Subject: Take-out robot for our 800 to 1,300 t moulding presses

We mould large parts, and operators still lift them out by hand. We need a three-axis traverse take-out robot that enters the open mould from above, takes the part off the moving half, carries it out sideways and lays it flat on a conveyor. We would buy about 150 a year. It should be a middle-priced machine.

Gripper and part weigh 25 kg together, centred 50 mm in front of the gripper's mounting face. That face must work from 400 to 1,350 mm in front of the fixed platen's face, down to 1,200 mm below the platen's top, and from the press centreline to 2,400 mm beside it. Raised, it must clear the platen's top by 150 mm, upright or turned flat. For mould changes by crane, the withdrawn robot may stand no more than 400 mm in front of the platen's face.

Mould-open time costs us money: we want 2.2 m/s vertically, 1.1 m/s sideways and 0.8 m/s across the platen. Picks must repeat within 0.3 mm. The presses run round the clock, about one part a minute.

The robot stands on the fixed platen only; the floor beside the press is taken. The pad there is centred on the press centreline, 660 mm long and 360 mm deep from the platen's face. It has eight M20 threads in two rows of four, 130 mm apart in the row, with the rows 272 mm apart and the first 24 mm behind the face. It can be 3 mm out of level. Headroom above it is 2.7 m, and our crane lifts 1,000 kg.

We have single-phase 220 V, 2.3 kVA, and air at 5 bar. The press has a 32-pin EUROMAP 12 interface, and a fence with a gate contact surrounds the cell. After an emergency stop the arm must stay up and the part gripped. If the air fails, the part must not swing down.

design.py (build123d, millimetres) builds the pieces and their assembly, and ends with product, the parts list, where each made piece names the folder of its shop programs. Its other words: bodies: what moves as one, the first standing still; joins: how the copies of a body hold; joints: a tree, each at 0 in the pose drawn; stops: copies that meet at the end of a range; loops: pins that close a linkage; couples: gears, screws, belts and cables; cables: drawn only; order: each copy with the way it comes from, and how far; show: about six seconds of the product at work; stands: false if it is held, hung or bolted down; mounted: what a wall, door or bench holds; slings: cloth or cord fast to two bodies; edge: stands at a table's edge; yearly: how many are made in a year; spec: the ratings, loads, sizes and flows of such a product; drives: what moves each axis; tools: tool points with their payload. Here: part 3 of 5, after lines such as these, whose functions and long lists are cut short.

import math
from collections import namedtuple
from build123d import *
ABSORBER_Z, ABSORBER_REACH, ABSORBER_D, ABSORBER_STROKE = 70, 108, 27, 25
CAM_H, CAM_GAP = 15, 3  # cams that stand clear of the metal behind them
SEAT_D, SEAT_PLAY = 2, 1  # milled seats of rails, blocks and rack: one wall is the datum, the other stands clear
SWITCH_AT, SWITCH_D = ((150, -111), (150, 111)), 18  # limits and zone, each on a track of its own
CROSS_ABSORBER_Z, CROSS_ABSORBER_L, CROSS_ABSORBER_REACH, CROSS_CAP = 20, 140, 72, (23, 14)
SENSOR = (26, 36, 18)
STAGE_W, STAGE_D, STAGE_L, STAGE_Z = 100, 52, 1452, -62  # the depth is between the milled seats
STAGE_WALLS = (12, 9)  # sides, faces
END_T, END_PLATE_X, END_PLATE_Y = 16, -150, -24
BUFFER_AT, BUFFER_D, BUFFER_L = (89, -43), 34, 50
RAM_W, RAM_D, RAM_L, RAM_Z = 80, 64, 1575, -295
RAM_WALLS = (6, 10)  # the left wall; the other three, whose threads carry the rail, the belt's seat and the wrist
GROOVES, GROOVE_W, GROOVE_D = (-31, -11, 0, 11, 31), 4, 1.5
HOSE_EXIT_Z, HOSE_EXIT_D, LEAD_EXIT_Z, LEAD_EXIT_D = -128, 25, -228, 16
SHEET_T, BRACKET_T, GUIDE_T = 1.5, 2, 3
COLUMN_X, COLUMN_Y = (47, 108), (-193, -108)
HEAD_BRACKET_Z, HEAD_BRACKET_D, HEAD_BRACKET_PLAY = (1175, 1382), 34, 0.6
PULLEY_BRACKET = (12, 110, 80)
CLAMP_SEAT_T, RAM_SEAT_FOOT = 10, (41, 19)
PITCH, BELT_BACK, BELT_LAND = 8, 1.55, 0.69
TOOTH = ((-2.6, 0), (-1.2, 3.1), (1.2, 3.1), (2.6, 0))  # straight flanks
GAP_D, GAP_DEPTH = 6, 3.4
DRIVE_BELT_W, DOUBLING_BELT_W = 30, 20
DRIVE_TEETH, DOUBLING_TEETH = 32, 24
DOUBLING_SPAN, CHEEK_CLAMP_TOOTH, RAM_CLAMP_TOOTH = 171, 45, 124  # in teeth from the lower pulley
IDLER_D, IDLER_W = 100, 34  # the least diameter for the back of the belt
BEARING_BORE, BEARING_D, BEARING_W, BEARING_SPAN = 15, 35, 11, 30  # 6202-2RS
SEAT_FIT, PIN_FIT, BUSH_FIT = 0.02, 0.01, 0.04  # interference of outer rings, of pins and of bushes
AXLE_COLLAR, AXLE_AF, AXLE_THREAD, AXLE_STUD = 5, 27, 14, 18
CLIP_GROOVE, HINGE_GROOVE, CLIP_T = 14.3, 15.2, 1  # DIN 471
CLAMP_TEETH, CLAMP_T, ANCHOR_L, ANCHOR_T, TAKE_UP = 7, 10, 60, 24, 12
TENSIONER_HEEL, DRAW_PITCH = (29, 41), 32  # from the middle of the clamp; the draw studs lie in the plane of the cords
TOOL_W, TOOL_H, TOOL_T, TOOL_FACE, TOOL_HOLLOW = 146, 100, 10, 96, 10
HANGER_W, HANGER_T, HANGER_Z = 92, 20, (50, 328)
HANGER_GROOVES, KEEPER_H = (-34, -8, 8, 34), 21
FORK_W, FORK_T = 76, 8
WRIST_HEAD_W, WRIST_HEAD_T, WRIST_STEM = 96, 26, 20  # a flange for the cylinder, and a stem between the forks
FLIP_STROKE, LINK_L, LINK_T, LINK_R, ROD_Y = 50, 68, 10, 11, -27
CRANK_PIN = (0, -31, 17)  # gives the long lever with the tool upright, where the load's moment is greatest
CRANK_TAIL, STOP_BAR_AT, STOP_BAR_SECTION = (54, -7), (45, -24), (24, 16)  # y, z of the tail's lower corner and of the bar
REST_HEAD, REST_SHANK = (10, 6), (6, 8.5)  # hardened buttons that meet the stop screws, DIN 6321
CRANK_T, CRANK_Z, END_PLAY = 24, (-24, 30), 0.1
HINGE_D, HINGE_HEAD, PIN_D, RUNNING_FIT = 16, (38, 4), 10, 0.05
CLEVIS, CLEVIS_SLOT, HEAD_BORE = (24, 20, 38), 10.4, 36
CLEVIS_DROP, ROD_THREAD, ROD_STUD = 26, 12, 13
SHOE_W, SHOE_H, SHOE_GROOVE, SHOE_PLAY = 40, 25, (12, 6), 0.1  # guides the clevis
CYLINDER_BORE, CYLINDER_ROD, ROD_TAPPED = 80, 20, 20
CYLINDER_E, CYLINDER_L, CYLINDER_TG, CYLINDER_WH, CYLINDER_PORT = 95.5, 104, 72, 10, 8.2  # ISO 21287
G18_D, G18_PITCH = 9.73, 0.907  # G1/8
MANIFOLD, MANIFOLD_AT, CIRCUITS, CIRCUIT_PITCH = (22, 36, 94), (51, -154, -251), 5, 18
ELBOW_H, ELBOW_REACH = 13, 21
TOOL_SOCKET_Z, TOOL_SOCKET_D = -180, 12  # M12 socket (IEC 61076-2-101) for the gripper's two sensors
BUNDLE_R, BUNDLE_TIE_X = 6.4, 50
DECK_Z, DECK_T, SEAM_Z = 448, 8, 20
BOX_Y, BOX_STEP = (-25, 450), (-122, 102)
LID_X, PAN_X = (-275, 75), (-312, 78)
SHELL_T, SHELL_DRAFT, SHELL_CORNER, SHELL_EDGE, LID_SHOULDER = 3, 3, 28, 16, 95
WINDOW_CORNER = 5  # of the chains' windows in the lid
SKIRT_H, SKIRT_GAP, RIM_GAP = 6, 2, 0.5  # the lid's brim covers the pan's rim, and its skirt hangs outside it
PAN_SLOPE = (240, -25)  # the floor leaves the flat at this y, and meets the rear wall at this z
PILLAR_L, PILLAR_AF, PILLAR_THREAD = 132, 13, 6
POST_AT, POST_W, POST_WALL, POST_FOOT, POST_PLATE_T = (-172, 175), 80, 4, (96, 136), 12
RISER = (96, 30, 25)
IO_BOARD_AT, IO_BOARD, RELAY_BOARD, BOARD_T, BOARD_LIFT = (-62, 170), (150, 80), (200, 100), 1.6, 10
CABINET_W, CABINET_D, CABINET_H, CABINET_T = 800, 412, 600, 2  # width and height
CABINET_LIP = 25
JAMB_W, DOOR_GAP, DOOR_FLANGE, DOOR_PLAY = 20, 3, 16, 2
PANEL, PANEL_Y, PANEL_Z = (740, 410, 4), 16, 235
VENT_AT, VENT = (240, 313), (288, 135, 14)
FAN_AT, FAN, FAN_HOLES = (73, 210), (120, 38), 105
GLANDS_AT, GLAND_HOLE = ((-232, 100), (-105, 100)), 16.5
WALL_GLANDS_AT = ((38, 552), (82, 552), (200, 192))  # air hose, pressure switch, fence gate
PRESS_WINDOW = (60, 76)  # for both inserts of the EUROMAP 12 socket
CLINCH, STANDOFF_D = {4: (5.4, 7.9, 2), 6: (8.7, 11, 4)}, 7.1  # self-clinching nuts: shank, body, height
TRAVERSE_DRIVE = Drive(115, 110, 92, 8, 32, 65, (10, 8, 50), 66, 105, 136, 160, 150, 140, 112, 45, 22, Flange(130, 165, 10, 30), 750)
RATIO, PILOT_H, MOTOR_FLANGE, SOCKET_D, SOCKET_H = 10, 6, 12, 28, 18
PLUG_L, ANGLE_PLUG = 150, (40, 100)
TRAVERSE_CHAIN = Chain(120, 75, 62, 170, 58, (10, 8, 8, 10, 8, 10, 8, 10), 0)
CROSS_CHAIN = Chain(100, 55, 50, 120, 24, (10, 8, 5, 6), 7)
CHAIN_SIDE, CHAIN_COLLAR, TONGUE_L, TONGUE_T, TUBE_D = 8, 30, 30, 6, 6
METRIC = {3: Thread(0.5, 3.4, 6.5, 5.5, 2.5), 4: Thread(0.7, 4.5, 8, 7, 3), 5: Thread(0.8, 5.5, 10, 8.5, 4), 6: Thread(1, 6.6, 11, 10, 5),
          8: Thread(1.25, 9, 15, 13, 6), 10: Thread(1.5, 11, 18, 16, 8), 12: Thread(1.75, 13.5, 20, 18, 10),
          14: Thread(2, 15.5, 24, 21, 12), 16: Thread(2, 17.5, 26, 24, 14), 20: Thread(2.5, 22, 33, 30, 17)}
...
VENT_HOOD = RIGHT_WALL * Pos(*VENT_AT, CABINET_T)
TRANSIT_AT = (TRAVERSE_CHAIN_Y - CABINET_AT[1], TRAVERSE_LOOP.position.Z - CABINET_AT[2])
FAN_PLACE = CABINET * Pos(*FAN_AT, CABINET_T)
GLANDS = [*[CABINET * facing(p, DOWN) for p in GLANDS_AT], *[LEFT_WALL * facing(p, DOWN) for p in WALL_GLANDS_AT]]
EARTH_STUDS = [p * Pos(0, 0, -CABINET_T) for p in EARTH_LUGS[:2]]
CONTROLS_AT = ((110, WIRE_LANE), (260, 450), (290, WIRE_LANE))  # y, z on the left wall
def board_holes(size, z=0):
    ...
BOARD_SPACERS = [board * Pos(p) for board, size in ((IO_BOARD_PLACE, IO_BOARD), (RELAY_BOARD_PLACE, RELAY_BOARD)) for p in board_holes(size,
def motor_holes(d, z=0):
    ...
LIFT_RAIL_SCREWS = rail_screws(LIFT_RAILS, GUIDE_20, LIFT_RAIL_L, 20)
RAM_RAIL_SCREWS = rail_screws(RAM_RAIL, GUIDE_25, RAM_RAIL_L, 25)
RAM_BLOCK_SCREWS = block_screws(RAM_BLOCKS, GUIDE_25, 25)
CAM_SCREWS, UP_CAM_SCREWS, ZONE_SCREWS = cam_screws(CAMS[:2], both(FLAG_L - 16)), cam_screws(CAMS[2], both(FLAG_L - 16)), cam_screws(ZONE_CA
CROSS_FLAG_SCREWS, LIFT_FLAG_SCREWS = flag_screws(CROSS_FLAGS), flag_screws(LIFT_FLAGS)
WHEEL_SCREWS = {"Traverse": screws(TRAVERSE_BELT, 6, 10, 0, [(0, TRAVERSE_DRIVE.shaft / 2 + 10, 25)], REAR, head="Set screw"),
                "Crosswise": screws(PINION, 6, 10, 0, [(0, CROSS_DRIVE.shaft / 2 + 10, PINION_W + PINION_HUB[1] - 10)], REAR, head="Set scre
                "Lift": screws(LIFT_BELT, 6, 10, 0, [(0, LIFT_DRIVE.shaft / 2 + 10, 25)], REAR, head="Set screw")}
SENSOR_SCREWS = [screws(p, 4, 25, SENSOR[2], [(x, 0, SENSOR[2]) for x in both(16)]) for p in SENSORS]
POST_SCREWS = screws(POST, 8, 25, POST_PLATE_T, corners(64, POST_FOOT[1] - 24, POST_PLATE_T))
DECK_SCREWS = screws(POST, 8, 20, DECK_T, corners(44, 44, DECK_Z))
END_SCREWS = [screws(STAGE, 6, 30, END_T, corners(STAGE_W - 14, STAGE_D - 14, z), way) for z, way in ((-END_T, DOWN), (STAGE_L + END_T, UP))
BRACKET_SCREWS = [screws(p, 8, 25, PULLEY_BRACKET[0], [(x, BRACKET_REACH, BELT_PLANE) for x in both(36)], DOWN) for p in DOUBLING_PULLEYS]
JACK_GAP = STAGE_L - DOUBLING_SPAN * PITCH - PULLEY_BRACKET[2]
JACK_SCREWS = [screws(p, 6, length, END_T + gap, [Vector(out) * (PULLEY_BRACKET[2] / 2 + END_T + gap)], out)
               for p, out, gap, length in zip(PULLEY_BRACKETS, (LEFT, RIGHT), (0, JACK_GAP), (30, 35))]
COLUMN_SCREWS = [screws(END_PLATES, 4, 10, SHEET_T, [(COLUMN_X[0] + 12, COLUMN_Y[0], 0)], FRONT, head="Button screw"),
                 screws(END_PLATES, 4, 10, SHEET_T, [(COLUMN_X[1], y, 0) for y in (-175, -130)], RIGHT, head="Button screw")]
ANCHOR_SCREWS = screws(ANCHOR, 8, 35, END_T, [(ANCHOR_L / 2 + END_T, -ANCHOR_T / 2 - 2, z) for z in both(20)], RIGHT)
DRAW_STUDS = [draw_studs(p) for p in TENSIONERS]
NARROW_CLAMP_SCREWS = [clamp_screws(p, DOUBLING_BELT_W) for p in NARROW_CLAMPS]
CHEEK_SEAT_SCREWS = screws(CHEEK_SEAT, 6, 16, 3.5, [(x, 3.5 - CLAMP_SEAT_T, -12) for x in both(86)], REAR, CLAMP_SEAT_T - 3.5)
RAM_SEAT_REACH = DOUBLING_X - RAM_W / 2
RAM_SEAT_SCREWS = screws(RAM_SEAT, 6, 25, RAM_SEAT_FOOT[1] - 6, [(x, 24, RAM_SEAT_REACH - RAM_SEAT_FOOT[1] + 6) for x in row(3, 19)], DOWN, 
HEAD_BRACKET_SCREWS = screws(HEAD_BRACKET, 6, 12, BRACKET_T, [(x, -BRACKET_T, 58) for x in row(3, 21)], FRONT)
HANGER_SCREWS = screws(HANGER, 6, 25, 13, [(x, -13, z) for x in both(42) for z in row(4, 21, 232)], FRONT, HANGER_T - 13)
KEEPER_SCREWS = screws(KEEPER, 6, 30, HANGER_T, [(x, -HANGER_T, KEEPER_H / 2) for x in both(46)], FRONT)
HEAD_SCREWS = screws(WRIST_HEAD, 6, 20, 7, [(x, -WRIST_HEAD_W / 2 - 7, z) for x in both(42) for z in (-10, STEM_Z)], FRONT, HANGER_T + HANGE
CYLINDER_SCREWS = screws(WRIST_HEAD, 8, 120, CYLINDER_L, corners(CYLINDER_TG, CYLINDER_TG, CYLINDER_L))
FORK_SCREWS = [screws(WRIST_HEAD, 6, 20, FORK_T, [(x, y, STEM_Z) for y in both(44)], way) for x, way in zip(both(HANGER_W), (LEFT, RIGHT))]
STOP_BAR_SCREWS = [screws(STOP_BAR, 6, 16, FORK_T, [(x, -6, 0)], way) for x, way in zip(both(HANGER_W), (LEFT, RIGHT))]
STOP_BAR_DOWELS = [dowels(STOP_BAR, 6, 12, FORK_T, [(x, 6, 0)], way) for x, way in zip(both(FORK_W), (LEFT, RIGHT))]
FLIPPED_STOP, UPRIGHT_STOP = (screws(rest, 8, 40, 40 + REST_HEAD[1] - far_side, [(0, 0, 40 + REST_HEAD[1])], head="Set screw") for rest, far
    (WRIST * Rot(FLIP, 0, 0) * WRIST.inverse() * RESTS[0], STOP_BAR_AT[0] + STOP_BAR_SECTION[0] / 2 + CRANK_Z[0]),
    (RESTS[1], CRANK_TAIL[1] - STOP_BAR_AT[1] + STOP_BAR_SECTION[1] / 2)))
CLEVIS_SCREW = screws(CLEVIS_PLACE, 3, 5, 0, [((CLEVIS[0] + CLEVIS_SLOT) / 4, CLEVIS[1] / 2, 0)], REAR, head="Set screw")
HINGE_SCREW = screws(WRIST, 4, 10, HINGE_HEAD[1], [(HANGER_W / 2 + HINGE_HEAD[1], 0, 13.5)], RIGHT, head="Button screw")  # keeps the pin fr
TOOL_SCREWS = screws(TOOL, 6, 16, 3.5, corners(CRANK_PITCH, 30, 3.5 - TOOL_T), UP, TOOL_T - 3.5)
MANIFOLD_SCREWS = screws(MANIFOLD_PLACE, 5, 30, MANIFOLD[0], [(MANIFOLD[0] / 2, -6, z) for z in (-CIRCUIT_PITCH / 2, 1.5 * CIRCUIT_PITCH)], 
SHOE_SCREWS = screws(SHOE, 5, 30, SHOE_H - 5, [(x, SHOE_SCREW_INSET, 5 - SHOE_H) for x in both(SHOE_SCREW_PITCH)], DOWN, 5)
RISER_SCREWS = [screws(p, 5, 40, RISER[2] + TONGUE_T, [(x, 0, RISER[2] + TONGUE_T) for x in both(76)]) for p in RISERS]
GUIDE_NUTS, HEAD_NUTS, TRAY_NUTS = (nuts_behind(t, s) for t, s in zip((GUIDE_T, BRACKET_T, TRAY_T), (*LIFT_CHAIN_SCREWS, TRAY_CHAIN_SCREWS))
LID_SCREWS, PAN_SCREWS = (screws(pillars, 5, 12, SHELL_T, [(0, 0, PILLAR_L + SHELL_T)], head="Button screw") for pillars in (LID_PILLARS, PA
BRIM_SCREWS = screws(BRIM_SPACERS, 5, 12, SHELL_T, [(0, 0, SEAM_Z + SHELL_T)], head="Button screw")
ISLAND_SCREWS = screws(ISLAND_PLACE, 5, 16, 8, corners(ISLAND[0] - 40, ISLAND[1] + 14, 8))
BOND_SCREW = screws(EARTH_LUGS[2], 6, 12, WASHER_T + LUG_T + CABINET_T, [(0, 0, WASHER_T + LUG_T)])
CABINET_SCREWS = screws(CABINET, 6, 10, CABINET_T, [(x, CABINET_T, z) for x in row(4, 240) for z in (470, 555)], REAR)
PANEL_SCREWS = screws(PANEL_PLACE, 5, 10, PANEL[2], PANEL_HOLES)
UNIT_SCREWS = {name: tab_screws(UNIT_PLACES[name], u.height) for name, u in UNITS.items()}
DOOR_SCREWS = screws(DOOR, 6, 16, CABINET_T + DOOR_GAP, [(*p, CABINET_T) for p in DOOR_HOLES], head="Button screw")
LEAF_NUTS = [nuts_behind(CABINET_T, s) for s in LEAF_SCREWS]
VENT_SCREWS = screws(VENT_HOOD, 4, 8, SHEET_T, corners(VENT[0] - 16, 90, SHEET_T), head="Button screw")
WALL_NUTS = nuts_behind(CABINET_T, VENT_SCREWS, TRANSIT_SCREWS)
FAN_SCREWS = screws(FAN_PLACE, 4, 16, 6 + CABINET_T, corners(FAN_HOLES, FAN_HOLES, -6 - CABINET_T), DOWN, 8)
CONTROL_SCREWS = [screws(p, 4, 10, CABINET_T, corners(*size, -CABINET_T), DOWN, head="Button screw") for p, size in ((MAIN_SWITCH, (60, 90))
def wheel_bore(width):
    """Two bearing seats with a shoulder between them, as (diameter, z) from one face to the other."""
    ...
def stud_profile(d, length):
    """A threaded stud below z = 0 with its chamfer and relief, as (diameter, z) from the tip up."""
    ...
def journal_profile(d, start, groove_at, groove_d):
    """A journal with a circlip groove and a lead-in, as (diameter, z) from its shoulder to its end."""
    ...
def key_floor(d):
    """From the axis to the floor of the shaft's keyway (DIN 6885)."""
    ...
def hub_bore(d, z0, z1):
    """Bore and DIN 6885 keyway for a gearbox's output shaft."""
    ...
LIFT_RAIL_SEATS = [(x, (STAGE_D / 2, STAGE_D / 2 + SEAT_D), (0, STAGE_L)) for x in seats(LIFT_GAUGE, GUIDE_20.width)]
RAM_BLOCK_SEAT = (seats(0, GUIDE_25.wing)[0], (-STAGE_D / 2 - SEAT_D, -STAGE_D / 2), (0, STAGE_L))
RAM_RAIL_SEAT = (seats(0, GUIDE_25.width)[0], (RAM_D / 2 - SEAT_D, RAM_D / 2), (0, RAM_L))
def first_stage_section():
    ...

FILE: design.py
def make_first_stage():
    with BuildPart() as stage:
        extrude(first_stage_section(), amount=STAGE_L)
        for seat in (*LIFT_RAIL_SEATS, RAM_BLOCK_SEAT):
            block(*seat, CUT)
        tap(STAGE, LIFT_RAIL_SCREWS, RAM_BLOCK_SCREWS, LIFT_FLAG_SCREWS, *BRACKET_SCREWS, through=STAGE_WALLS[0])
        tap(STAGE, *END_SCREWS)
    return stage.part


def make_end_plate():
    """Closes either end of the first stage, and holds a buffer, a pulley bracket and the column cover. Its slot passes the belt below, and the draw studs above."""
    right, front, face = COLUMN_X[1] - SHEET_T, COLUMN_Y[0] + SHEET_T, STAGE_BACK - STAGE_D - SEAT_D
    with BuildPart() as plate:
        with BuildSketch() as profile:
            Polygon((END_PLATE_X, END_PLATE_Y), (END_PLATE_X, -68), (-60, face), (COLUMN_X[0], face), (COLUMN_X[0], front), (right, front), (right, END_PLATE_Y), align=None)
            fillet(profile.vertices(), 7)
            with Locations(tuple((ARM.inverse() * ANCHOR * Pos(0, BELT_BACK, 0)).position)[:2]):
                SlotCenterToCenter(DRAW_PITCH, METRIC[DRAW_STUDS[2].d].clear, mode=CUT)
        extrude(amount=END_T / 2, both=True)
        clear(END_PLATES[0], END_SCREWS[0], ANCHOR_SCREWS, JACK_SCREWS[0])
        tap(END_PLATES[0], *COLUMN_SCREWS)
        with Locations(BUFFER_AT):
            rod(8, *both(END_T), CUT)
    return plate.part


def make_column_cover():
    """Hides the doubling belt."""
    width, depth = COLUMN_X[1] - COLUMN_X[0], COLUMN_Y[1] - COLUMN_Y[0]
    with BuildPart() as cover:
        with BuildSketch():
            add(folded((-width, SHEET_T / 2), 0, SHEET_T, (width - SHEET_T / 2, depth - SHEET_T / 2), (1,)))
        extrude(amount=STAGE_L + 2 * END_T, dir=UP)
        clear(COLUMN, *COLUMN_SCREWS)
    return cover.part


def make_pulley_bracket():
    """Slides on its two screws when the jack screw tightens the doubling belt; its shoulder lies along the first stage."""
    t, length, height = PULLEY_BRACKET
    with BuildPart() as bracket:
        with BuildSketch(Plane.XY.offset(-t / 2)):
            with Locations((0, length / 2 - 22)):
                RectangleRounded(height, length, 6)
            Circle(AXLE_THREAD / 2, mode=CUT)
            with Locations(*[(x, BRACKET_REACH) for x in both(36)]):
                SlotCenterToCenter(2 * JACK_GAP, METRIC[8].clear, mode=CUT)
        extrude(amount=AXLE_STUD)
        block(both(height), (BRACKET_SHOULDER, length), (t / 2, AXLE_STUD), CUT)
        for turn in (0, 180):
            tap(PULLEY_BRACKETS[1] * Rot(0, 0, turn), JACK_SCREWS[1])
    return bracket.part


def make_cheek_seat():
    """Holds the rear run of the doubling belt to the housing."""
    with BuildPart() as seat:
        block(both(106), (-CLAMP_SEAT_T, 0), both(DOUBLING_BELT_W + 20))
        clear(CHEEK_SEAT, CHEEK_SEAT_SCREWS)
        tap(CHEEK_SEAT, NARROW_CLAMP_SCREWS[0], through=CLAMP_SEAT_T)
    return seat.part


def make_ram_seat():
    """Holds the front run of the doubling belt to the second stage; its foot stands over the ram buffer."""
    with BuildPart() as seat:
        block(both(ANCHOR_L), (-CLAMP_SEAT_T, 0), (-DOUBLING_BELT_W / 2 - 10, RAM_SEAT_REACH))
        block(both(ANCHOR_L), (0, RAM_SEAT_FOOT[0]), (RAM_SEAT_REACH - RAM_SEAT_FOOT[1], RAM_SEAT_REACH))
        clear(RAM_SEAT, RAM_SEAT_SCREWS)
        tap(RAM_SEAT, NARROW_CLAMP_SCREWS[1], through=CLAMP_SEAT_T)
    return seat.part


def second_stage_section():
    with BuildSketch() as section:
        RectangleRounded(RAM_W, RAM_D, 3)
        with Locations(((RAM_WALLS[0] - RAM_WALLS[1]) / 2, -SEAT_D / 2)):
            RectangleRounded(RAM_W - sum(RAM_WALLS), RAM_D - 2 * RAM_WALLS[1] - SEAT_D, 3, mode=CUT)
        with Locations(*[(x, -RAM_D / 2) for x in GROOVES]):
            RectangleRounded(GROOVE_W, 2 * GROOVE_D, 0.5, mode=CUT)
    return section.sketch


def make_second_stage():
    """A grooved extrusion; the air tubes and the switches' lead run down inside it."""
    with BuildPart() as ram:
        extrude(second_stage_section(), amount=RAM_L)
        block(*RAM_RAIL_SEAT, CUT)
        tap(RAM, RAM_RAIL_SCREWS, HANGER_SCREWS, KEEPER_SCREWS, HEAD_BRACKET_SCREWS, RAM_SEAT_SCREWS, MANIFOLD_SCREWS, through=RAM_WALLS[1])
        tap(RAM, UP_CAM_SCREWS, through=RAM_WALLS[0])
        for d, place in ((HOSE_EXIT_D, HOSE_EXIT), (LEAD_EXIT_D, LEAD_EXIT), (TOOL_SOCKET_D, TOOL_SOCKET * Pos(0, 0, -RAM_WALLS[0]))):
            with Locations(RAM.inverse() * place):
                rod(d, 0, max(RAM_WALLS), CUT)
    return ram.part


def make_head_bracket():
    """Carries the moving end of the lift chain above the second stage."""
    t, width = BRACKET_T, RAM_W + HEAD_BRACKET_PLAY + BRACKET_T
    with BuildPart() as bracket:
        with BuildSketch():
            add(folded((-width / 2, HEAD_BRACKET_D), -90, t, (HEAD_BRACKET_D + t / 2, width, HEAD_BRACKET_D + t / 2), (1, 1)))
        extrude(amount=HEAD_BRACKET_Z[1] - HEAD_BRACKET_Z[0], dir=UP)
        clear(HEAD_BRACKET, HEAD_BRACKET_SCREWS)
        clinch_holes(HEAD_BRACKET, HEAD_NUTS, 6, t)
    return bracket.part


# ---------------------------------------------------------------- wrist
def make_wrist_hanger():
    height = HANGER_Z[1] - HANGER_Z[0]
    with BuildPart() as hanger:
        block(both(HANGER_W), (-HANGER_T, 0), (0, height))
        for x in HANGER_GROOVES:
            block((x - GROOVE_W / 2, x + GROOVE_W / 2), (-HANGER_T, GROOVE_D - HANGER_T), (0, height), CUT)
        block(*HANGER_RELIEF, CUT)
        clear(HANGER, HANGER_SCREWS, HEAD_SCREWS)
    return hanger.part


def make_hanger_keeper():
    """A shoulder on the second stage that sets the hanger's height."""
    with BuildPart() as keeper:
        block(both(RAM_W + 4), (-HANGER_T, 0), (0, KEEPER_H))
        clear(KEEPER, KEEPER_SCREWS)
    return keeper.part


def make_wrist_head():
    with BuildPart() as head:
        block(both(WRIST_HEAD_W), both(WRIST_HEAD_W), (-WRIST_HEAD_T, 0))
        block(both(FORK_W), both(WRIST_HEAD_W), (-WRIST_HEAD_T - WRIST_STEM, 0))
        Hole(HEAD_BORE / 2)  # the clevis passes
        tap(WRIST_HEAD, CYLINDER_SCREWS, HEAD_SCREWS, SHOE_SCREWS, *FORK_SCREWS)
    return head.part


SHOE_RELIEF = (both(SHOE_GROOVE[0]), (SHOE_T - SHOE_GROOVE[1], SHOE_T), (-SHOE_H, 0))  # for the link


def make_guide_shoe():
    """The clevis slides on it, so that the link's side thrust goes into the hanger and not into the piston rod"""
    with BuildPart() as shoe:
        block(both(SHOE_W), (0, SHOE_T), (-SHOE_H, 0))
        block(*SHOE_RELIEF, CUT)
        clear(SHOE, SHOE_SCREWS)
    return shoe.part


def make_wrist_fork():
    rear, top = HEAD_FRONT + WRIST_HEAD_W, HEAD_Z - WRIST_HEAD_T
    with BuildPart() as fork:
        with BuildSketch(Plane.YZ) as profile:
            Polygon((HEAD_FRONT, top), (HEAD_FRONT, HANGER_Z[0]), (-42, 20), (-42, -34), (60, -34), (60, -10), (28, -4), (28, 16), (rear, 34), (rear, top), align=None)
            fillet(profile.vertices().filter_by_position(Axis.Y, -40, top - 1), 9)
            Circle(HINGE_D / 2, mode=CUT)
        extrude(amount=FORK_T / 2, both=True)
        clear(FORKS[0], FORK_SCREWS[0], STOP_BAR_SCREWS[0])
        ream(FORKS[0], STOP_BAR_DOWELS[0])
        tap(FORKS[1], HINGE_SCREW, through=FORK_T)
    return fork.part


def make_wrist_crank():
    face, (low, high), (tail_y, tail_z) = TOOL_T - TOOL_FACE, CRANK_Z, CRANK_TAIL
    with BuildPart() as crank:
        with BuildSketch(Plane.YZ) as profile:
            Polygon((face, high), (face, low), (0, low), (tail_z - low, tail_z), CRANK_TAIL, (tail_y, 8), (0, high), align=None)
            fillet(profile.vertices().filter_by_position(Axis.X, face + 1, tail_y + 1), 7)
            Circle(HINGE_D / 2 + 1, mode=CUT)
            with Locations(CRANK_PIN[1:]):
                Circle(PIN_D / 2, mode=CUT)
        extrude(amount=CRANK_T / 2, both=True)
        tap(CRANKS[0], TOOL_SCREWS)
        for origin, rest in zip(CRANKS, RESTS):
            cut_at(origin, [rest], blind_bore(REST_SHANK[0], REST_SHANK[1] + 1.5))
    return crank.part


def make_wrist_link():
    with BuildPart() as link:
        with BuildSketch():
            with Locations((LINK_L / 2, 0)):
                SlotCenterToCenter(LINK_L, 2 * LINK_R)
            with Locations((0, 0), (LINK_L, 0)):
                Circle(PIN_D / 2 + 1, mode=CUT)
        extrude(amount=LINK_T / 2, both=True)
    return link.part


def make_rod_clevis():
    with BuildPart() as clevis:
        block(both(CLEVIS[0]), both(CLEVIS[1]), (CLEVIS_DROP - CLEVIS[2], CLEVIS_DROP))
        block(both(CLEVIS_SLOT), both(CLEVIS[1]), (CLEVIS_DROP - CLEVIS[2], LINK_R + 1), CUT)
        rod(ROD_THREAD, LINK_R + 1, CLEVIS_DROP, CUT)
        with Locations(facing((0, 0, 0), RIGHT)):
            rod(PIN_D, *both(CLEVIS[0]), CUT)
        tap(CLEVIS_PLACE, CLEVIS_SCREW, through=CLEVIS[1] / 2)
    return clevis.part


HINGE_JOURNAL = journal_profile(HINGE_D - RUNNING_FIT, 0, HANGER_W, HINGE_GROOVE)


def make_hinge_pin():
    d, t = HINGE_HEAD
    with BuildPart() as pin:
        add(turned([(0, -t), (d - 2, -t), (d, 1 - t), (d, 0), *HINGE_JOURNAL, (0, HINGE_JOURNAL[-1][1])]))
        clear(HINGE_PIN, HINGE_SCREW)
    return pin.part


def make_stop_bar():
    """Carries the two screws that set the ends of the flip."""
    with BuildPart() as bar:
        Box(FORK_W, *STOP_BAR_SECTION)
        ream(STOP_BAR, *STOP_BAR_DOWELS)
        tap(STOP_BAR, *STOP_BAR_SCREWS)
        tap(STOP_BAR, UPRIGHT_STOP, FLIPPED_STOP, through=max(STOP_BAR_SECTION))
    return bar.part


def make_tool_plate():
    x, y, ear = TOOL_W / 2, TOOL_H / 2, 6
    with BuildPart() as plate:
        with BuildSketch() as profile:
            with BuildLine():
                for s in (1, -1):
                    ThreePointArc((s * (x - ear), s * y), (0, s * (y - TOOL_HOLLOW)), (s * (ear - x), s * y))
                    Line((s * (ear - x), s * y), (-s * x, s * (y - ear)))
                    ThreePointArc((-s * x, s * (y - ear)), (s * (TOOL_HOLLOW - x - 2), 0), (-s * x, s * (ear - y)))
                    Line((-s * x, s * (ear - y)), (s * (ear - x), -s * y))
            make_face()
            fillet(profile.vertices(), 3)
            for d, spots in ((8, corners(108, 60)), (6, [*corners(76, 62), (0, 26), (0, -26), (44, 0), (-44, 0)]), (5, [(10, 0), (-10, 0), (0, 10), (0, -10)])):
                with Locations(*spots):  # threads for the gripper frame
                    Circle(d / 2, mode=CUT)
        extrude(amount=TOOL_T, dir=DOWN)
        clear(TOOL, TOOL_SCREWS)
    return plate.part

def make_air_manifold():
    """Five passages, M5 at both ends: two for vacuum, two for grippers and one for constant air."""
    port = [(5, MANIFOLD[1] / 2), (5, MANIFOLD[1] / 2 - 7), (4.2, MANIFOLD[1] / 2 - 7)]
    passage = turned([(0, port[0][1]), *port, *[(d, -z) for d, z in port[::-1]], (0, -port[0][1])])
    with BuildPart() as manifold:
        Box(*MANIFOLD)
        with Locations(*[facing((0, 0, z), REAR) for z in row(CIRCUITS, CIRCUIT_PITCH)]):
            add(passage, mode=CUT)
        clear(MANIFOLD_PLACE, MANIFOLD_SCREWS)
    return manifold.part


# ---------------------------------------------------------------- valve box
def make_post_foot():
    with BuildPart() as foot:
        with BuildSketch():
            RectangleRounded(*POST_FOOT, 6)
        extrude(amount=POST_PLATE_T)
        clear(POST, POST_SCREWS)
    return foot.part


def make_post_tube():
    with BuildPart() as tube:
        with BuildSketch():
            RectangleRounded(POST_W, POST_W, 2 * POST_WALL)
            RectangleRounded(POST_W - 2 * POST_WALL, POST_W - 2 * POST_WALL, POST_WALL, mode=CUT)
        extrude(amount=POST_L)
    return tube.part


def make_post_cap():
    with BuildPart() as cap:
        with BuildSketch():
            RectangleRounded(POST_W, POST_W, 2 * POST_WALL)
        extrude(amount=POST_PLATE_T)
        tap(POST_CAP, DECK_SCREWS, through=POST_PLATE_T)
    return cap.part


def box_plan(x, inset):
    """The valve box from above: a lobe reaches forward on the left of the crosswise beam."""
    left, right, front, rear = x[0] + inset, x[1] - inset, BOX_Y[0] + inset, BOX_Y[1] - inset
    step_x, step_y = BOX_STEP[0] - inset, BOX_STEP[1] + inset
    return [(left, front), (step_x, front), (step_x, step_y), (right, step_y), (right, rear), (left, rear)]


def drafted_box(x, wall, rim, crown):
    """The plan drawn from the rim to the crown with the forming draft; it has its full size at the seam."""
    lean, way = math.tan(math.radians(SHELL_DRAFT)), math.copysign(1, crown - rim)
    rings = [[(*p, z) for p in box_plan(x, wall + lean * way * (z - SEAM_Z))] for z in (rim, crown)]
    sides = [[rings[0][k - 1], rings[0][k], rings[1][k], rings[1][k - 1]] for k in range(6)]
    return Solid(Shell([Face(Wire.make_polygon(points)) for points in rings + sides]))


def creases(part, rim):
    """The sharp edges of a shell's body, without those of its rim."""
    def sharp(edge):
        a, b = (face.normal_at(edge @ 0.5) for face in part.faces() if any(edge.is_same(e) for e in face.edges()))
        return a.dot(b) < 0.999
    return [e for e in part.edges() if abs((e @ 0.5).Z - rim) > 0.01 and sharp(e)]


def uprights(part):
    return ShapeList(e for e in part.edges().filter_by(GeomType.LINE) if abs((e % 0).Z) > 0.99)


def brim_body(wall, past):
    """The step of the lid that covers the pan."""
    out, rim = 2 * SHELL_T + SKIRT_GAP - wall, SEAM_Z - SKIRT_H - past
    with BuildPart() as body:
        add(drafted_box(PAN_X, -out, rim, SEAM_Z + SHELL_T - wall))
        fillet(uprights(body.part).sort_by_distance((*BOX_STEP, SEAM_Z))[0], SHELL_CORNER - out)
        fillet([e for e in creases(body.part, rim) if e in uprights(body.part)], SHELL_CORNER + out)
        fillet(creases(body.part, rim), SHELL_T + SKIRT_GAP - wall)
    return body.part


def lid_body(wall=0, past=0):
    """The lid's outside, or with a wall its inside, which is the forming tool and runs on past the rim."""
    brim = brim_body(wall, past)
    with BuildPart() as body:
        add(drafted_box(LID_X, wall, SEAM_Z, PILLAR_L + SHELL_T - wall))
        fillet(body.edges().group_by(Axis.Z)[-1].sort_by(Axis.X)[0], LID_SHOULDER - wall)
        hollow = uprights(body.part).sort_by_distance((*BOX_STEP, SEAM_Z))[0]
        fillet(hollow, SHELL_CORNER + wall)
        fillet([e for e in creases(body.part, SEAM_Z) if e in uprights(body.part) and e.center().X > LID_X[0] + 20], SHELL_CORNER - wall)
        fillet(creases(body.part, SEAM_Z), SHELL_EDGE - wall)
        add(brim)
    return body.part


def pan_body(wall=0, past=0):
    """The pan's outside or inside; its floor rises toward the rear."""
    floor, rim = -DECK_T - PILLAR_L - SHELL_T, SEAM_Z - RIM_GAP + past
    slope = Vector(0, floor - PAN_SLOPE[1], BOX_Y[1] - PAN_SLOPE[0])
    with BuildPart() as body:
        add(drafted_box(PAN_X, wall - SHELL_T, rim, floor + wall))
        split(bisect_by=Plane(origin=(0, PAN_SLOPE[0], floor), z_dir=slope).offset(wall))
        fillet(body.edges().group_by(Axis.Z)[0].sort_by(Axis.Y)[-1], 40 - wall)
        fillet(uprights(body.part).sort_by_distance((*BOX_STEP, SEAM_Z))[0], SHELL_CORNER - SHELL_T + wall)
        fillet([e for e in creases(body.part, rim) if e in uprights(body.part)], SHELL_CORNER + SHELL_T - wall)
        fillet(creases(body.part, rim), SHELL_EDGE - wall)
    return body.part


LID_WINDOWS = [(Plane(mouth, along, out), chain.width + 8, RISER[2] - SEAM_Z + SKIRT_H + chain.height + 4) for mouth, along, out, chain in (
    ((LID_X[1], TRAVERSE_CHAIN_Y, SEAM_Z - SKIRT_H), REAR, RIGHT, TRAVERSE_CHAIN), ((0, BOX_Y[1], SEAM_Z - SKIRT_H), LEFT, REAR, CROSS_CHAIN))]


def pan_window():
    with BuildSketch() as window:
        with Locations(POST_AT):
            RectangleRounded(POST_W + 6, POST_W + 6, 10)
    return window.sketch


def make_box_lid():
    outside, inside = lid_body(), lid_body(SHELL_T, 5)
    with BuildPart() as lid:
        add(outside)
        add(inside, mode=CUT)
        for wall, width, height in LID_WINDOWS:
            with BuildSketch(wall):
                RectangleRounded(width, 2 * height, WINDOW_CORNER)
            extrude(amount=SHELL_EDGE, both=True, mode=CUT)
        clear(BOX, LID_SCREWS, BRIM_SCREWS)
    return lid.part


def make_box_pan():
    outside, inside = pan_body(), pan_body(SHELL_T, 5)
    with BuildPart() as pan:
        add(outside)
        add(inside, mode=CUT)
        extrude(pan_window(), amount=-2 * PILLAR_L, mode=CUT)
        with Locations(*PAN_DROPS):
            Hole(DROP_D / 2)
        with Locations(*[BOX.inverse() * p for p in OUTLETS]):
            rod(OUTLET_D, 0, OUTLET_GROOVE, CUT)
        clear(BOX, PAN_SCREWS)
    return pan.part


def make_box_deck():
    with BuildPart() as deck:
        with BuildSketch() as profile:
            Polygon(*box_plan(PAN_X, 4), align=None)
            fillet(profile.vertices(), SHELL_CORNER)
            with Locations(CABLE_WINDOW):
                RectangleRounded(70, 90, 12, mode=CUT)
            for d, places in ((PILLAR_THREAD, LID_PILLARS + PAN_PILLARS), (BRIM_SCREWS.d, BRIM_SPACERS), (3, BOARD_SPACERS[:4])):
                with Locations(*[tuple((BOX.inverse() * p).position)[:2] for p in places]):
                    Circle(d / 2, mode=CUT)
        extrude(amount=-DECK_T)
        clear(BOX, DECK_SCREWS)
        tap(BOX, ISLAND_SCREWS, *RISER_SCREWS, through=DECK_T)
    return deck.part


PILLAR_STUD = stud_profile(PILLAR_THREAD, DECK_T + 2)


def make_box_pillar():
    with BuildPart() as pillar:
        hexagon(PILLAR_AF, 0, PILLAR_L)
        add(turned([(0, PILLAR_STUD[0][1]), *PILLAR_STUD, (0, 0)]))
        tap(LID_PILLARS[0], LID_SCREWS)
    return pillar.part


def make_chain_riser():
    with BuildPart() as riser:
        Box(*RISER, align=STANDING)
        clear(RISERS[0], RISER_SCREWS[0])
    return riser.part


# ---------------------------------------------------------------- cabinet
def make_cabinet_shell():
    """Floor, front and roof in one sheet, with a lip at each edge for the door."""
    t = CABINET_T
    lip, depth = CABINET_LIP - t / 2, CABINET_D - t
    with BuildPart() as shell:
        with BuildSketch(Plane.YZ):
            add(folded((CABINET_D - t / 2, CABINET_LIP), -90, t, (lip, depth, CABINET_H - t, depth, lip), (-1, -1, -1, -1)))
        extrude(amount=CABINET_W / 2 - t, both=True)
        clear(CABINET, CABINET_SCREWS, BOND_SCREW, FAN_SCREWS)
        clinch_holes(CABINET, DOOR_NUTS, 6, t)
        for d, places in ((FAN[0] - 6, [FAN_PLACE]), (GLAND_HOLE, GLANDS[:2]), (STANDOFF_D, PANEL_STANDOFFS), (6, EARTH_STUDS[:1])):
            with Locations(*[CABINET.inverse() * p for p in places]):
                rod(d, -t, t, CUT)
    return shell.part


def cabinet_end():
    with BuildSketch() as end:
        RectangleRounded(CABINET_D, CABINET_H, 2 * CABINET_T, align=Align.MIN)
    return end.sketch


def make_cabinet_left_wall():
    with BuildPart() as wall:
        extrude(cabinet_end(), amount=CABINET_T)
        with Locations(*CONTROLS_AT[:2]):
            Hole(18)
        with BuildSketch():
            with Locations(CONTROLS_AT[2]):
                RectangleRounded(*PRESS_WINDOW, 3)
        extrude(amount=CABINET_T, mode=CUT)
        with Locations(*WALL_GLANDS_AT):
            Hole(GLAND_HOLE / 2)
        clinch_holes(LEFT_WALL, LEAF_NUTS[0], 4, CABINET_T)
        clear(LEFT_WALL, *CONTROL_SCREWS)
    return wall.part


def make_cabinet_right_wall():
    with BuildPart() as wall:
        extrude(cabinet_end(), amount=CABINET_T)
        with BuildSketch():
            with Locations(VENT_AT):  # the fan's air leaves here
                with GridLocations(18, 0, 12, 1):
                    SlotOverall(90, 8, rotation=90)
            with Locations(TRANSIT_AT):
                RectangleRounded(112, 30, 4)
        extrude(amount=CABINET_T, mode=CUT)
        clinch_holes(RIGHT_WALL, WALL_NUTS, 4, CABINET_T)
    return wall.part


def make_door_jamb():
    """Joins the shell's two lips, so that the gasket bears all round."""
    with BuildPart() as jamb:
        Box(JAMB_W, CABINET_H - 2 * CABINET_LIP, CABINET_T, align=STANDING)
    return jamb.part


def make_cabinet_door():
    """Flanged over the cabinet on three sides; the fourth has the hinges."""
    t = CABINET_T
    flange, height = DOOR_FLANGE - t / 2, CABINET_H + 2 * DOOR_PLAY + t
    with BuildPart() as door:
        with BuildSketch(Plane.YZ):
            add(folded((-height / 2, t - DOOR_FLANGE), 90, t, (flange, height, flange), (-1, -1)))
        extrude(amount=CABINET_W / 2, both=True)
        with BuildSketch(Plane.XZ):
            add(folded((-CABINET_W / 2, t / 2), 180, t, (DOOR_PLAY + t, flange), (1,)))
        extrude(amount=CABINET_H / 2 - t, both=True)
        clear(DOOR, DOOR_SCREWS)
        clinch_holes(DOOR, LEAF_NUTS[1], 4, t)
        with Locations(DOOR.inverse() * EARTH_STUDS[1]):
            rod(6, 0, t, CUT)
    return door.part


def make_vent_hood():
    width, height, depth = VENT
    rise, flange = depth - SHEET_T, 19
    with BuildPart() as hood:
        with BuildSketch(Plane.XZ):
            add(folded((-width / 2, SHEET_T / 2), 0, SHEET_T, (flange, rise, width - 2 * flange, rise, flange), (1, -1, -1, 1)))
        extrude(amount=height / 2, both=True)
        with BuildSketch(Plane.YZ):  # a flap closes the top against drips
            add(folded((height / 2, depth - SHEET_T / 2), 0, SHEET_T, (2 * SHEET_T, rise), (-1,)))
        extrude(amount=width / 2 - flange - 2 * SHEET_T, both=True)
        clear(VENT_HOOD, VENT_SCREWS)
    return hood.part


def make_mounting_panel():
    with BuildPart() as panel:
        with BuildSketch():
            RectangleRounded(*PANEL[:2], 5)
        extrude(amount=-PANEL[2])
        clear(PANEL_PLACE, PANEL_SCREWS)
        tap(PANEL_PLACE, *UNIT_SCREWS.values(), through=PANEL[2])
        with Locations(*[PANEL_PLACE.inverse() * p for p in BOARD_SPACERS[4:]]):
            rod(3, -PANEL[2], 0, CUT)
    return panel.part


def bare_board(size):
    with BuildPart() as board:
        Box(*size, BOARD_T, align=STANDING)
        with Locations(*board_holes(size)):
            Hole(1.6)
    return board.part


def make_io_board():
    return bare_board(IO_BOARD)


def make_relay_board():
    return bare_board(RELAY_BOARD)


# ---------------------------------------------------------------- bought: guides
def rail_section(g, play=0):
    w, n, h = g.width / 2 + play, g.waist / 2 + play, g.height
    half = [(w, 0), (w, 0.45 * h), (n, 0.58 * h), (n, 0.68 * h), (w, 0.8 * h), (w, 0.95 * h + play), (w - 0.05 * h, h + play)]
    with BuildSketch(Plane.YZ) as section:
        Polygon(*half, *[(-u, v) for u, v in half[::-1]], align=None)
    return section.sketch


def make_rail(g, length):
    with BuildPart() as rail:
        extrude(rail_section(g), amount=length / 2, both=True)
        with Locations(*[(x, 0, g.height) for x in row(length // g.pitch, g.pitch)]):
            CounterBoreHole((g.screw + 1) / 2, (METRIC[g.screw].head + 1) / 2, g.sink)
    return rail.part


def make_guide_block(g, tapped=False):
    with BuildPart() as runner:
        block(both(g.steel), both(g.wing), (g.total - g.flange, g.total))
        chamfer(runner.edges().filter_by(Axis.X).group_by(Axis.Z)[-1], 0.8)
        block(both(g.steel), both(g.body), (g.gap, g.total))
        block(both(g.length), both(g.body - 2), (g.gap, g.total - 2))  # end caps with wipers
        extrude(rail_section(g, 0.04), amount=g.length, both=True, mode=CUT)
        with Locations(*corners(g.along, g.across)):
            rod(g.tapped if tapped else METRIC[g.bolt].clear, g.total - g.flange, g.total, CUT)
    return runner.part


# ---------------------------------------------------------------- bought: drives, each about its gearbox's face, the output toward -z
def make_gearbox(d):
    with BuildPart() as case:
        with BuildSketch() as square:
            Rectangle(d.frame, d.frame)
            chamfer(square.vertices(), 5)
        extrude(amount=d.square)
        add(turned([(0, 0), (d.pilot - 0.03, 0), (d.pilot - 0.03, LEAD_IN - PILOT_H), (d.pilot - 1, -PILOT_H), (0, -PILOT_H)]))
        rod(d.shaft + 0.1, -PILOT_H, 15, CUT)
        rod(0.7 * d.frame, 15, d.square, CUT)  # ring gear
        with Locations(*corners(d.holes, d.holes)):
            rod(d.bolt, 0, 20, CUT)
    return case.part


def make_gearbox_neck(d):
    with BuildPart() as neck:
        rod(d.neck_d, d.square, d.neck)
        for z in row(2, 8, d.square + 10):
            add(turned([(d.neck_d, z - 2), (d.neck_d - 4, z), (d.neck_d, z + 2)]), mode=CUT)
        rod(16.1, d.square, d.square + 8, CUT)
        rod(d.axle + 26, d.square + 8, d.neck, CUT)
        with Locations(facing((0, 0, d.neck - 14), FRONT)):
            rod(14, 0, d.neck_d, CUT)
            rod(22, d.neck_d / 2 - 3, d.neck_d, CUT)
    return neck.part


def make_gearbox_adapter(d):
    with BuildPart() as adapter:
        with BuildSketch(Plane.XY.offset(d.neck)):
            RectangleRounded(d.motor, d.motor, 12)
            Circle(d.axle / 2 + 13, mode=CUT)
            with Locations(*motor_holes(d)):
                Circle(d.flange.bolt / 2, mode=CUT)
        extrude(amount=d.adapter - d.neck)
        rod(d.flange.pilot, d.adapter - 5, d.adapter, CUT)
    return adapter.part


def key_place(d):
    return facing((key_floor(d), 0, 4 + d.key[2] / 2 - d.stub), RIGHT, UP)


def make_gearbox_output(d):
    with BuildPart() as shaft:
        add(turned([(0, -d.stub), (d.shaft - 2, -d.stub), (d.shaft, 1 - d.stub), (d.shaft, 15.05), (0, 15.05)]))
        rod(0.7 * d.frame - 0.1, 15.05, d.square - 0.05)  # planet carrier
        rod(16.5, d.square - 21, d.square, CUT)
        with BuildSketch(Plane(key_place(d))):
            SlotOverall(d.key[2], d.key[0])
        extrude(amount=d.key[1], mode=CUT)
    return shaft.part


def make_gearbox_input(d):
    with BuildPart() as hub:
        rod(16, d.square - 20, d.square + 9)  # sun gear
        rod(d.axle + 22, d.square + 8.05, d.adapter - 4.05)
        rod(d.axle, d.neck - 22, d.adapter, CUT)
        with Locations(facing((0, 0, d.neck - 14), FRONT)):
            rod(6, 0, d.axle + 11, CUT)
    return hub.part


def make_key(d):
    with BuildPart() as key:
        with BuildSketch():
            SlotOverall(d.key[2], d.key[0])
        extrude(amount=d.key[1])
    return key.part


def make_neck_plug():
    with BuildPart() as plug:
        add(turned([(0, -6), (13.6, -6), (14.2, -4), (14.2, 0), (21, 0), (21, 3), (19, 4), (0, 4)]))
        hexagon(6, 0, 4, CUT)
    return plug.part


def sockets(d):
    """Where the power plug and the encoder plug seat."""
    return [facing((0, y + SOCKET_H, z), REAR, RIGHT) for y, z in ((d.motor / 2, d.adapter + d.body - 50), (d.cap_d / 2, d.adapter + d.body + 22))]


def socket(place):
    with Locations(place):
        block(both(36), both(36), (-SOCKET_H - 6, -12))
        rod(SOCKET_D, -12, 0)


def make_motor_case(d):
    top, room = d.adapter + d.body, METRIC[d.flange.bolt].head / 2 + 2
    flat = motor_holes(d)[-1][0] - room
    with BuildPart() as case:
        with BuildSketch(Plane.XY.offset(d.adapter)):
            RectangleRounded(d.motor, d.motor, 12)
            with Locations(*motor_holes(d)):
                Circle(METRIC[d.flange.bolt].clear / 2, mode=CUT)
        extrude(amount=MOTOR_FLANGE)
        with BuildSketch(Plane.XY.offset(d.adapter + MOTOR_FLANGE)):
            Rectangle(d.motor - 2, d.motor - 2)
            with Locations(*corners(d.motor, d.motor)):  # room for the screws and their key
                RectangleRounded(d.motor - 2 * flat, d.motor - 2 * flat, room, mode=CUT)
            with PolarLocations(d.motor / 2, 4):  # cooling grooves
                with Locations(*[(0, y) for y in (*both(2 * flat - 18), *both(2 * flat - 38))]):
                    Rectangle(6, 4, mode=CUT)
        extrude(amount=d.body - MOTOR_FLANGE)
        rod(d.flange.pilot - 0.04, d.adapter - 4, d.adapter)
        socket(sockets(d)[0])
        rod(d.axle + 0.1, d.adapter - 4, d.adapter + 16, CUT)
        rod(d.motor - 24, d.adapter + 16, top, CUT)
    return case.part


def make_motor_stator(d):
    with BuildPart() as stator:
        with BuildSketch(Plane.XY.offset(d.adapter + 16)):
            Circle(d.motor / 2 - 12)
            Circle(d.motor / 5 + 0.5, mode=CUT)
            with PolarLocations(0.3 * d.motor, 12):
                SlotOverall(d.motor / 8, 7, mode=CUT)
        extrude(amount=d.body - 55)
    return stator.part


def make_motor_rotor(d):
    with BuildPart() as rotor:
        rod(d.axle, d.neck - 22, d.adapter + d.body + 22)
        rod(0.4 * d.motor, d.adapter + 16.05, d.adapter + d.body - 39.05)
        rod(d.axle + 10, d.adapter + 20, d.adapter + d.body - 0.05)
    return rotor.part


def make_motor_brake(d):
    with BuildPart() as brake:
        rod(d.motor - 24, d.adapter + d.body - 39, d.adapter + d.body)
        Hole(d.axle / 2 + 5.2)
    return brake.part


def make_motor_end_shield(d):
    with BuildPart() as shield:
        rod(d.motor - 24, d.adapter + d.body - 10, d.adapter + d.body)
        Hole(d.axle / 2 + 5.05)
    return shield.part


def make_motor_encoder(d):
    top = d.adapter + d.body
    with BuildPart() as cap:
        rod(d.cap_d, top, top + d.cap)
        fillet(cap.edges().sort_by(Axis.Z)[-1], 6)
        rod(d.motor - 12, top, top + 3)
        socket(sockets(d)[1])
        rod(d.axle + 0.1, top, top + 23, CUT)
    return cap.part


def make_straight_plug():
    with BuildPart() as plug:
        add(turned([(0, 0), (SOCKET_D, 0), (SOCKET_D, -10), (38, -10), (38, 16), (32, 18), (32, 70), (37, 72), (37, 100), (24, 106), (17, PLUG_L), (0, PLUG_L)]))
    return plug.part


def make_angle_plug():
    rise, length = ANGLE_PLUG
    with BuildPart() as plug:
        add(turned([(0, 0), (SOCKET_D, 0), (SOCKET_D, -10), (38, -10), (38, 4), (33, 6), (33, rise + 15), (28, rise + 18), (0, rise + 18)]))
        with Locations(facing((0, 0, rise), LEFT)):
            add(turned([(0, 0), (28, 0), (28, 48), (33, 50), (33, 76), (24, 80), (20, length), (0, length)]))
    return plug.part


def toothed_wheel(teeth, width, flange):
    """The rim of an HTD 8M pulley with both flanges; a gap lies on each axis."""
    r = teeth * PITCH / (2 * math.pi) - BELT_LAND - 0.05
    with BuildSketch() as rim:
        Circle(r)
        with PolarLocations(r, teeth):
            SlotOverall(2 * GAP_DEPTH, GAP_D, mode=CUT)
    extrude(rim.sketch, amount=width / 2, both=True)
    for side in (-1, 1):
        rod(2 * r + 8, side * width / 2, side * (width / 2 + flange))


def make_drive_pulley():
    with BuildPart() as pulley:
        toothed_wheel(DRIVE_TEETH, DRIVE_BELT_W + 3, 1.5)
        rod(56, 18, 32)
        hub_bore(TRAVERSE_DRIVE, -18, 32)
        with Locations(TRAVERSE_BELT.inverse() * WHEEL_SCREWS["Traverse"].places[0]):
            rod(6, -14, 4, CUT)
    return pulley.part


def make_doubling_pulley():
    with BuildPart() as pulley:
        toothed_wheel(DOUBLING_TEETH, DOUBLING_BELT_W + 4, 3)
        add(turned([(0, BEARING_SPAN / 2), *wheel_bore(BEARING_SPAN), (0, -BEARING_SPAN / 2)]), mode=CUT)
    return pulley.part


def tooth_line(track, middles):
    return [track.at(s + along, BELT_LAND + rise) for s in middles for along, rise in TOOTH]


def make_open_belt(ends, idlers):
    """From clamp to clamp: over the first idler, more than half way round the drive pulley, and over the second idler."""
    r, tail = IDLER_D / 2 + BELT_BACK, CLAMP_TEETH * PITCH / 2
    free = [math.sqrt(x**2 + y**2 - (r + DRIVE_R) ** 2) for x, y in idlers]
    turn = [math.degrees(math.atan2(y, side * x) + math.atan2(r + DRIVE_R, run)) for (x, y), side, run in zip(idlers, (-1, 1), free)]
    first, last = tail - ends[0] + idlers[0][0], tail + ends[1] - idlers[1][0]
    track = Track((ends[0] - tail, idlers[0][1] + r), 0, first, (-turn[0], r), free[0], (sum(turn), DRIVE_R), free[1], (-turn[1], r), last)
    crown = first + math.radians(turn[0]) * (r + DRIVE_R) + free[0]  # a tooth lies in the pulley's gap on -y
    middles = [(k + 0.5) * PITCH for k in range(int(first // PITCH))]
    middles += [crown + k * PITCH for k in range(math.ceil((first - crown) / PITCH + 0.5), math.floor((track.length - last - crown) / PITCH + 0.5))]
    middles += [track.length - (k + 0.5) * PITCH for k in range(int(last // PITCH))][::-1]
    teeth = Wire.make_polygon([track.at(0, -BELT_BACK), track.at(0, BELT_LAND), *tooth_line(track, middles), track.at(track.length, BELT_LAND), track.at(track.length, -BELT_BACK)], close=False)
    with BuildPart() as belt:
        extrude(Face(Wire([*teeth.edges(), *track.edges(-BELT_BACK)[::-1]])), amount=DRIVE_BELT_W / 2, both=True)
    return belt.part


def make_doubling_belt():
    span = DOUBLING_SPAN * PITCH
    track = Track((0, -DOUBLING_R), 0, span, (180, DOUBLING_R), span, (180, DOUBLING_R))
    teeth = Wire.make_polygon(tooth_line(track, [k * PITCH for k in range(2 * DOUBLING_SPAN + DOUBLING_TEETH + 1)])[2:-2])
    with BuildPart() as belt:
        extrude(Face(Wire(track.edges(-BELT_BACK)), [teeth]), amount=DOUBLING_BELT_W / 2, both=True)
    return belt.part


def make_bearing_inner():
    with BuildPart() as ring:
        rod(21.4, 0, BEARING_W)
        Hole(BEARING_BORE / 2)
    return ring.part


def make_bearing_outer():
    w = BEARING_W
    with BuildPart() as ring:
        add(turned([(BEARING_D, 0), (BEARING_D, w), (28.6, w), (28.6, w - 0.3), (21.5, w - 0.3), (21.5, 0.3), (28.6, 0.3), (28.6, 0)]))
    return ring.part


def make_bearing_spacer():
    with BuildPart() as spacer:
        rod(20, 0, BEARING_SPAN - 2 * BEARING_W)
        Hole(BEARING_BORE / 2 + 0.05)
    return spacer.part


def make_circlip(groove):
    with BuildPart() as ring:
        with BuildSketch():
            with Locations((0, 0.4)):
                Circle(groove / 2 + 1.8)
            with Locations((0, -groove / 2 - 1)):
                RectangleRounded(10, 5, 1)
            Circle(groove / 2, mode=CUT)
            Rectangle(3.3, groove, align=(Align.CENTER, Align.MAX), mode=CUT)
            with Locations(*[(x, -groove / 2 - 1.5) for x in both(6.7)]):
                Circle(0.85, mode=CUT)
        extrude(amount=CLIP_T)
    return ring.part


# ---------------------------------------------------------------- bought: energy chains
def lanes(c):
    """Where the cables, and after them the air tubes, lie across a chain."""
    widths = [d + 2 for d in c.cables] + [TUBE_D - 0.2] * c.tubes
    return [sum(widths[:k]) + w / 2 - sum(widths) / 2 for k, w in enumerate(widths)]


def lines_along(track, spots):
    """Cables or tubes of (lane, diameter), swept along a chain's middle."""
    with BuildSketch(Plane.YZ) as ends:
        for z, d in spots:
            with Locations((0, z)):
                Circle(d / 2)
    return [Solid.sweep(face, Wire(track.edges())) for face in ends.sketch.faces()]


def chain_link(c, length):
    """Two side plates, narrowed toward the inside of the bend, and two crossbars."""
    with BuildPart() as link:
        with BuildSketch():
            Trapezoid(length - 2, c.height - 3, 90 - math.degrees(c.pitch / c.radius / 4))
            if c.bar < c.pitch / 2:  # an open chain shows its pivots
                Circle(c.height / 7, mode=CUT)
        extrude(amount=c.width / 2, both=True)
        Box(length, c.height, c.width - 6, mode=CUT)
        block(both(c.bar - 4), (2 - c.height / 2, 8 - c.height / 2), both(c.width - 6))
        block(both(c.bar * (1 - c.height / 2 / c.radius) - 4), (c.height / 2 - 8, c.height / 2 - 2), both(c.width - 6))
    return link.part


def make_chain(c, track, place, tongues, fastenings):
    """A chain with its cables drawn in, a strain-relief collar at each mouth, and a tongue for the screws on the given side of each."""
    free = track.length - 2 * CHAIN_COLLAR
    count = round(free / c.pitch)
    link, web = chain_link(c, free / count), Solid.extrude(track.band(c.height - 8), (0, 0, CHAIN_SIDE - 2))
    links = [track.place(CHAIN_COLLAR + (k + 0.5) * free / count) * link for k in range(count)]
    webs = [Pos(0, 0, z) * web for z in (2 - c.width / 2, c.width / 2 - CHAIN_SIDE)]
    cables = lines_along(track, zip(lanes(c), c.cables))
    with BuildPart() as chain:
        for mouth, side in zip((track.place(0), track.place(track.length) * Rot(0, 180, 0)), tongues):
            with Locations(mouth):
                block((0, CHAIN_COLLAR), both(c.height), both(c.width))
                block((-TONGUE_L, 0), (side * c.height / 2, side * (c.height / 2 - TONGUE_T)), both(c.width))
        if c.tubes:
            with Locations(track.place(0), track.place(track.length - CHAIN_COLLAR)):
                block((0, CHAIN_COLLAR), both(TUBE_D), (lanes(c)[-c.tubes] - TUBE_D / 2, lanes(c)[-1] + TUBE_D / 2), CUT)
        clear(place, *fastenings)
        add(links + webs + cables, clean=False)
    return chain.part


def make_tube_ribbon(c, track):
    tubes = lines_along(track, [(z, TUBE_D) for z in lanes(c)[-c.tubes:]])
    with BuildPart() as ribbon:
        add(tubes)
    return ribbon.part


# ---------------------------------------------------------------- bought: stops, switches and air
def make_shock_absorber():
    with BuildPart() as absorber:
        add(turned([(0, -95), (ABSORBER_D - 4, -95), (ABSORBER_D, -93), (ABSORBER_D, 22), (14, 22), (14, ABSORBER_REACH - 25), (0, ABSORBER_REACH - 25)]))
    return absorber.part


def make_absorber_cap():
    with BuildPart() as cap:
        rod(50, ABSORBER_REACH - 48, ABSORBER_REACH)
        fillet(cap.edges().filter_by(GeomType.CIRCLE), 4)
        rod(14, ABSORBER_REACH - 48, ABSORBER_REACH - 25, CUT)
    return cap.part


def make_cross_absorber():
    tail, neck = CROSS_ABSORBER_REACH - CROSS_ABSORBER_L, CROSS_ABSORBER_REACH - CROSS_CAP[1]
    with BuildPart() as absorber:
        rod(ABSORBER_D, tail, neck - ABSORBER_STROKE)
        chamfer(absorber.edges().filter_by(GeomType.CIRCLE), 1)
        rod(8, 0, neck)
    return absorber.part


def make_cross_absorber_cap():
    with BuildPart() as cap:
        rod(CROSS_CAP[0], CROSS_ABSORBER_REACH - CROSS_CAP[1], CROSS_ABSORBER_REACH)
        fillet(cap.edges().sort_by(Axis.Z)[-1], 2)
    return cap.part


def make_buffer(d, length, stud, stud_length):
    with BuildPart() as buffer:
        rod(d, 0, length)
        fillet(buffer.edges().sort_by(Axis.Z)[-1], 3)
        rod(stud, -stud_length, 0)
    return buffer.part


def make_barrel_switch():
    with BuildPart() as switch:
        rod(SWITCH_D, CAM_H + CAM_GAP + BED.position.Z - CARRIAGE.position.Z, 20)
        hexagon(24, 0, 5)
    return switch.part


def make_block_switch():
    with BuildPart() as switch:
        block(both(SENSOR[0]), (5 - SENSOR[1], 5), (0, SENSOR[2]))
        fillet(switch.edges().filter_by(Axis.Z), 3)
        clear(SENSORS[1], SENSOR_SCREWS[1])
    return switch.part

def make_cylinder_body():
    cap = 2 * CYLINDER_PORT
    with BuildPart() as body:
        for z, side, height in ((0, CYLINDER_E, cap), (cap, CYLINDER_E - 0.6, CYLINDER_L - 2 * cap), (CYLINDER_L - cap, CYLINDER_E, cap)):
            with BuildSketch(Plane.XY.offset(z)):
                RectangleRounded(side, side, 7.5)
            extrude(amount=height)
        rod(CYLINDER_BORE, cap, CYLINDER_L - cap, CUT)
        rod(CYLINDER_ROD + 0.06, cap, CYLINDER_L, CUT)
        with Locations(*corners(CYLINDER_TG, CYLINDER_TG)):
            rod(8.5, 0, CYLINDER_L, CUT)
        for z, inward in ((CYLINDER_PORT, 1), (CYLINDER_L - CYLINDER_PORT, -1)):  # ports, and their passages into the bore
            with Locations(facing((CYLINDER_E / 2, 0, z), LEFT)):
                rod(G18_D, 0, 7.5, CUT)
                rod(5, 0, 19, CUT)
            with Locations((CYLINDER_E / 2 - 16, 0, z)):
                rod(4, 0, inward * cap, CUT)
        with Locations(*[CYLINDER.inverse() * p for p in REED_SWITCHES]):
            block((0, 5), both(5), both(26), CUT)
    return body.part


def make_cylinder_rod():
    cap, top = 2 * CYLINDER_PORT, CYLINDER_L + CYLINDER_WH
    with BuildPart() as piston:
        rod(CYLINDER_BORE - 0.1, cap, CYLINDER_L - cap - FLIP_STROKE)
        rod(CYLINDER_ROD, cap, top)
        rod(ROD_THREAD, top - ROD_TAPPED, top, CUT)
    return piston.part


def make_reed_switch():
    with BuildPart() as switch:
        block((0, 5), both(5), both(26))
        block((-7, 0), both(9), both(26))
    return switch.part


def elbow(thread, body, knob=0):
    """A push-in elbow for 6 mm tube: the thread points down, and the tube comes from +x."""
    with BuildPart() as fitting:
        rod(thread, -4, 0)
        hexagon(thread + 3, 0, 4)
        rod(body, 4, ELBOW_H + 7)
        if knob:
            rod(9, ELBOW_H, ELBOW_H + knob)
        with Locations(facing((0, 0, ELBOW_H), RIGHT)):
            rod(11, 0, ELBOW_REACH)
            rod(TUBE_D, 8, ELBOW_REACH, CUT)
            rod(3, -2, 8, CUT)
        rod(2.5, -4, ELBOW_H, CUT)
    return fitting.part


def make_elbow():
    return elbow(5, 12)


def make_flow_control():
    return elbow(G18_D, 16, 24)


def make_rest_button():
    with BuildPart() as button:
        rod(REST_HEAD[0], 0, REST_HEAD[1])
        rod(REST_SHANK[0] + SEAT_FIT, -REST_SHANK[1], 0)
        chamfer([button.edges().sort_by(Axis.Z)[k] for k in (0, -1)], LEAD_IN)
    return button.part


def make_tool_socket():
    with BuildPart() as socket:
        rod(TOOL_SOCKET_D, -RAM_WALLS[0], 0)
        hexagon(17, 0, 4)
        rod(15, 4, 14)
        with PolarLocations(2.5, 4):
            rod(1, 6, 14, CUT)
    return socket.part


def make_cable_tie():
    inside = 2 * BUNDLE_R + TUBE_D
    with BuildPart() as tie:
        rod(inside + 2.4, 0, 4.8)
        block((inside / 2, inside / 2 + 5), both(7), (-1, 5.8))
        Hole(inside / 2)
    return tie.part


def make_hinge_bush():
    with BuildPart() as bush:
        add(turned([(HINGE_D, 1), (24, 1), (24, 0), (HINGE_D + 2 + BUSH_FIT, 0), (HINGE_D + 2 + BUSH_FIT, -10.4), (HINGE_D + 1.6, -11), (HINGE_D, -11)]))
    return bush.part


def make_link_bush():
    with BuildPart() as bush:
        rod(PIN_D + 2 + BUSH_FIT, *both(LINK_T))
        Hole((PIN_D + RUNNING_FIT) / 2)
    return bush.part
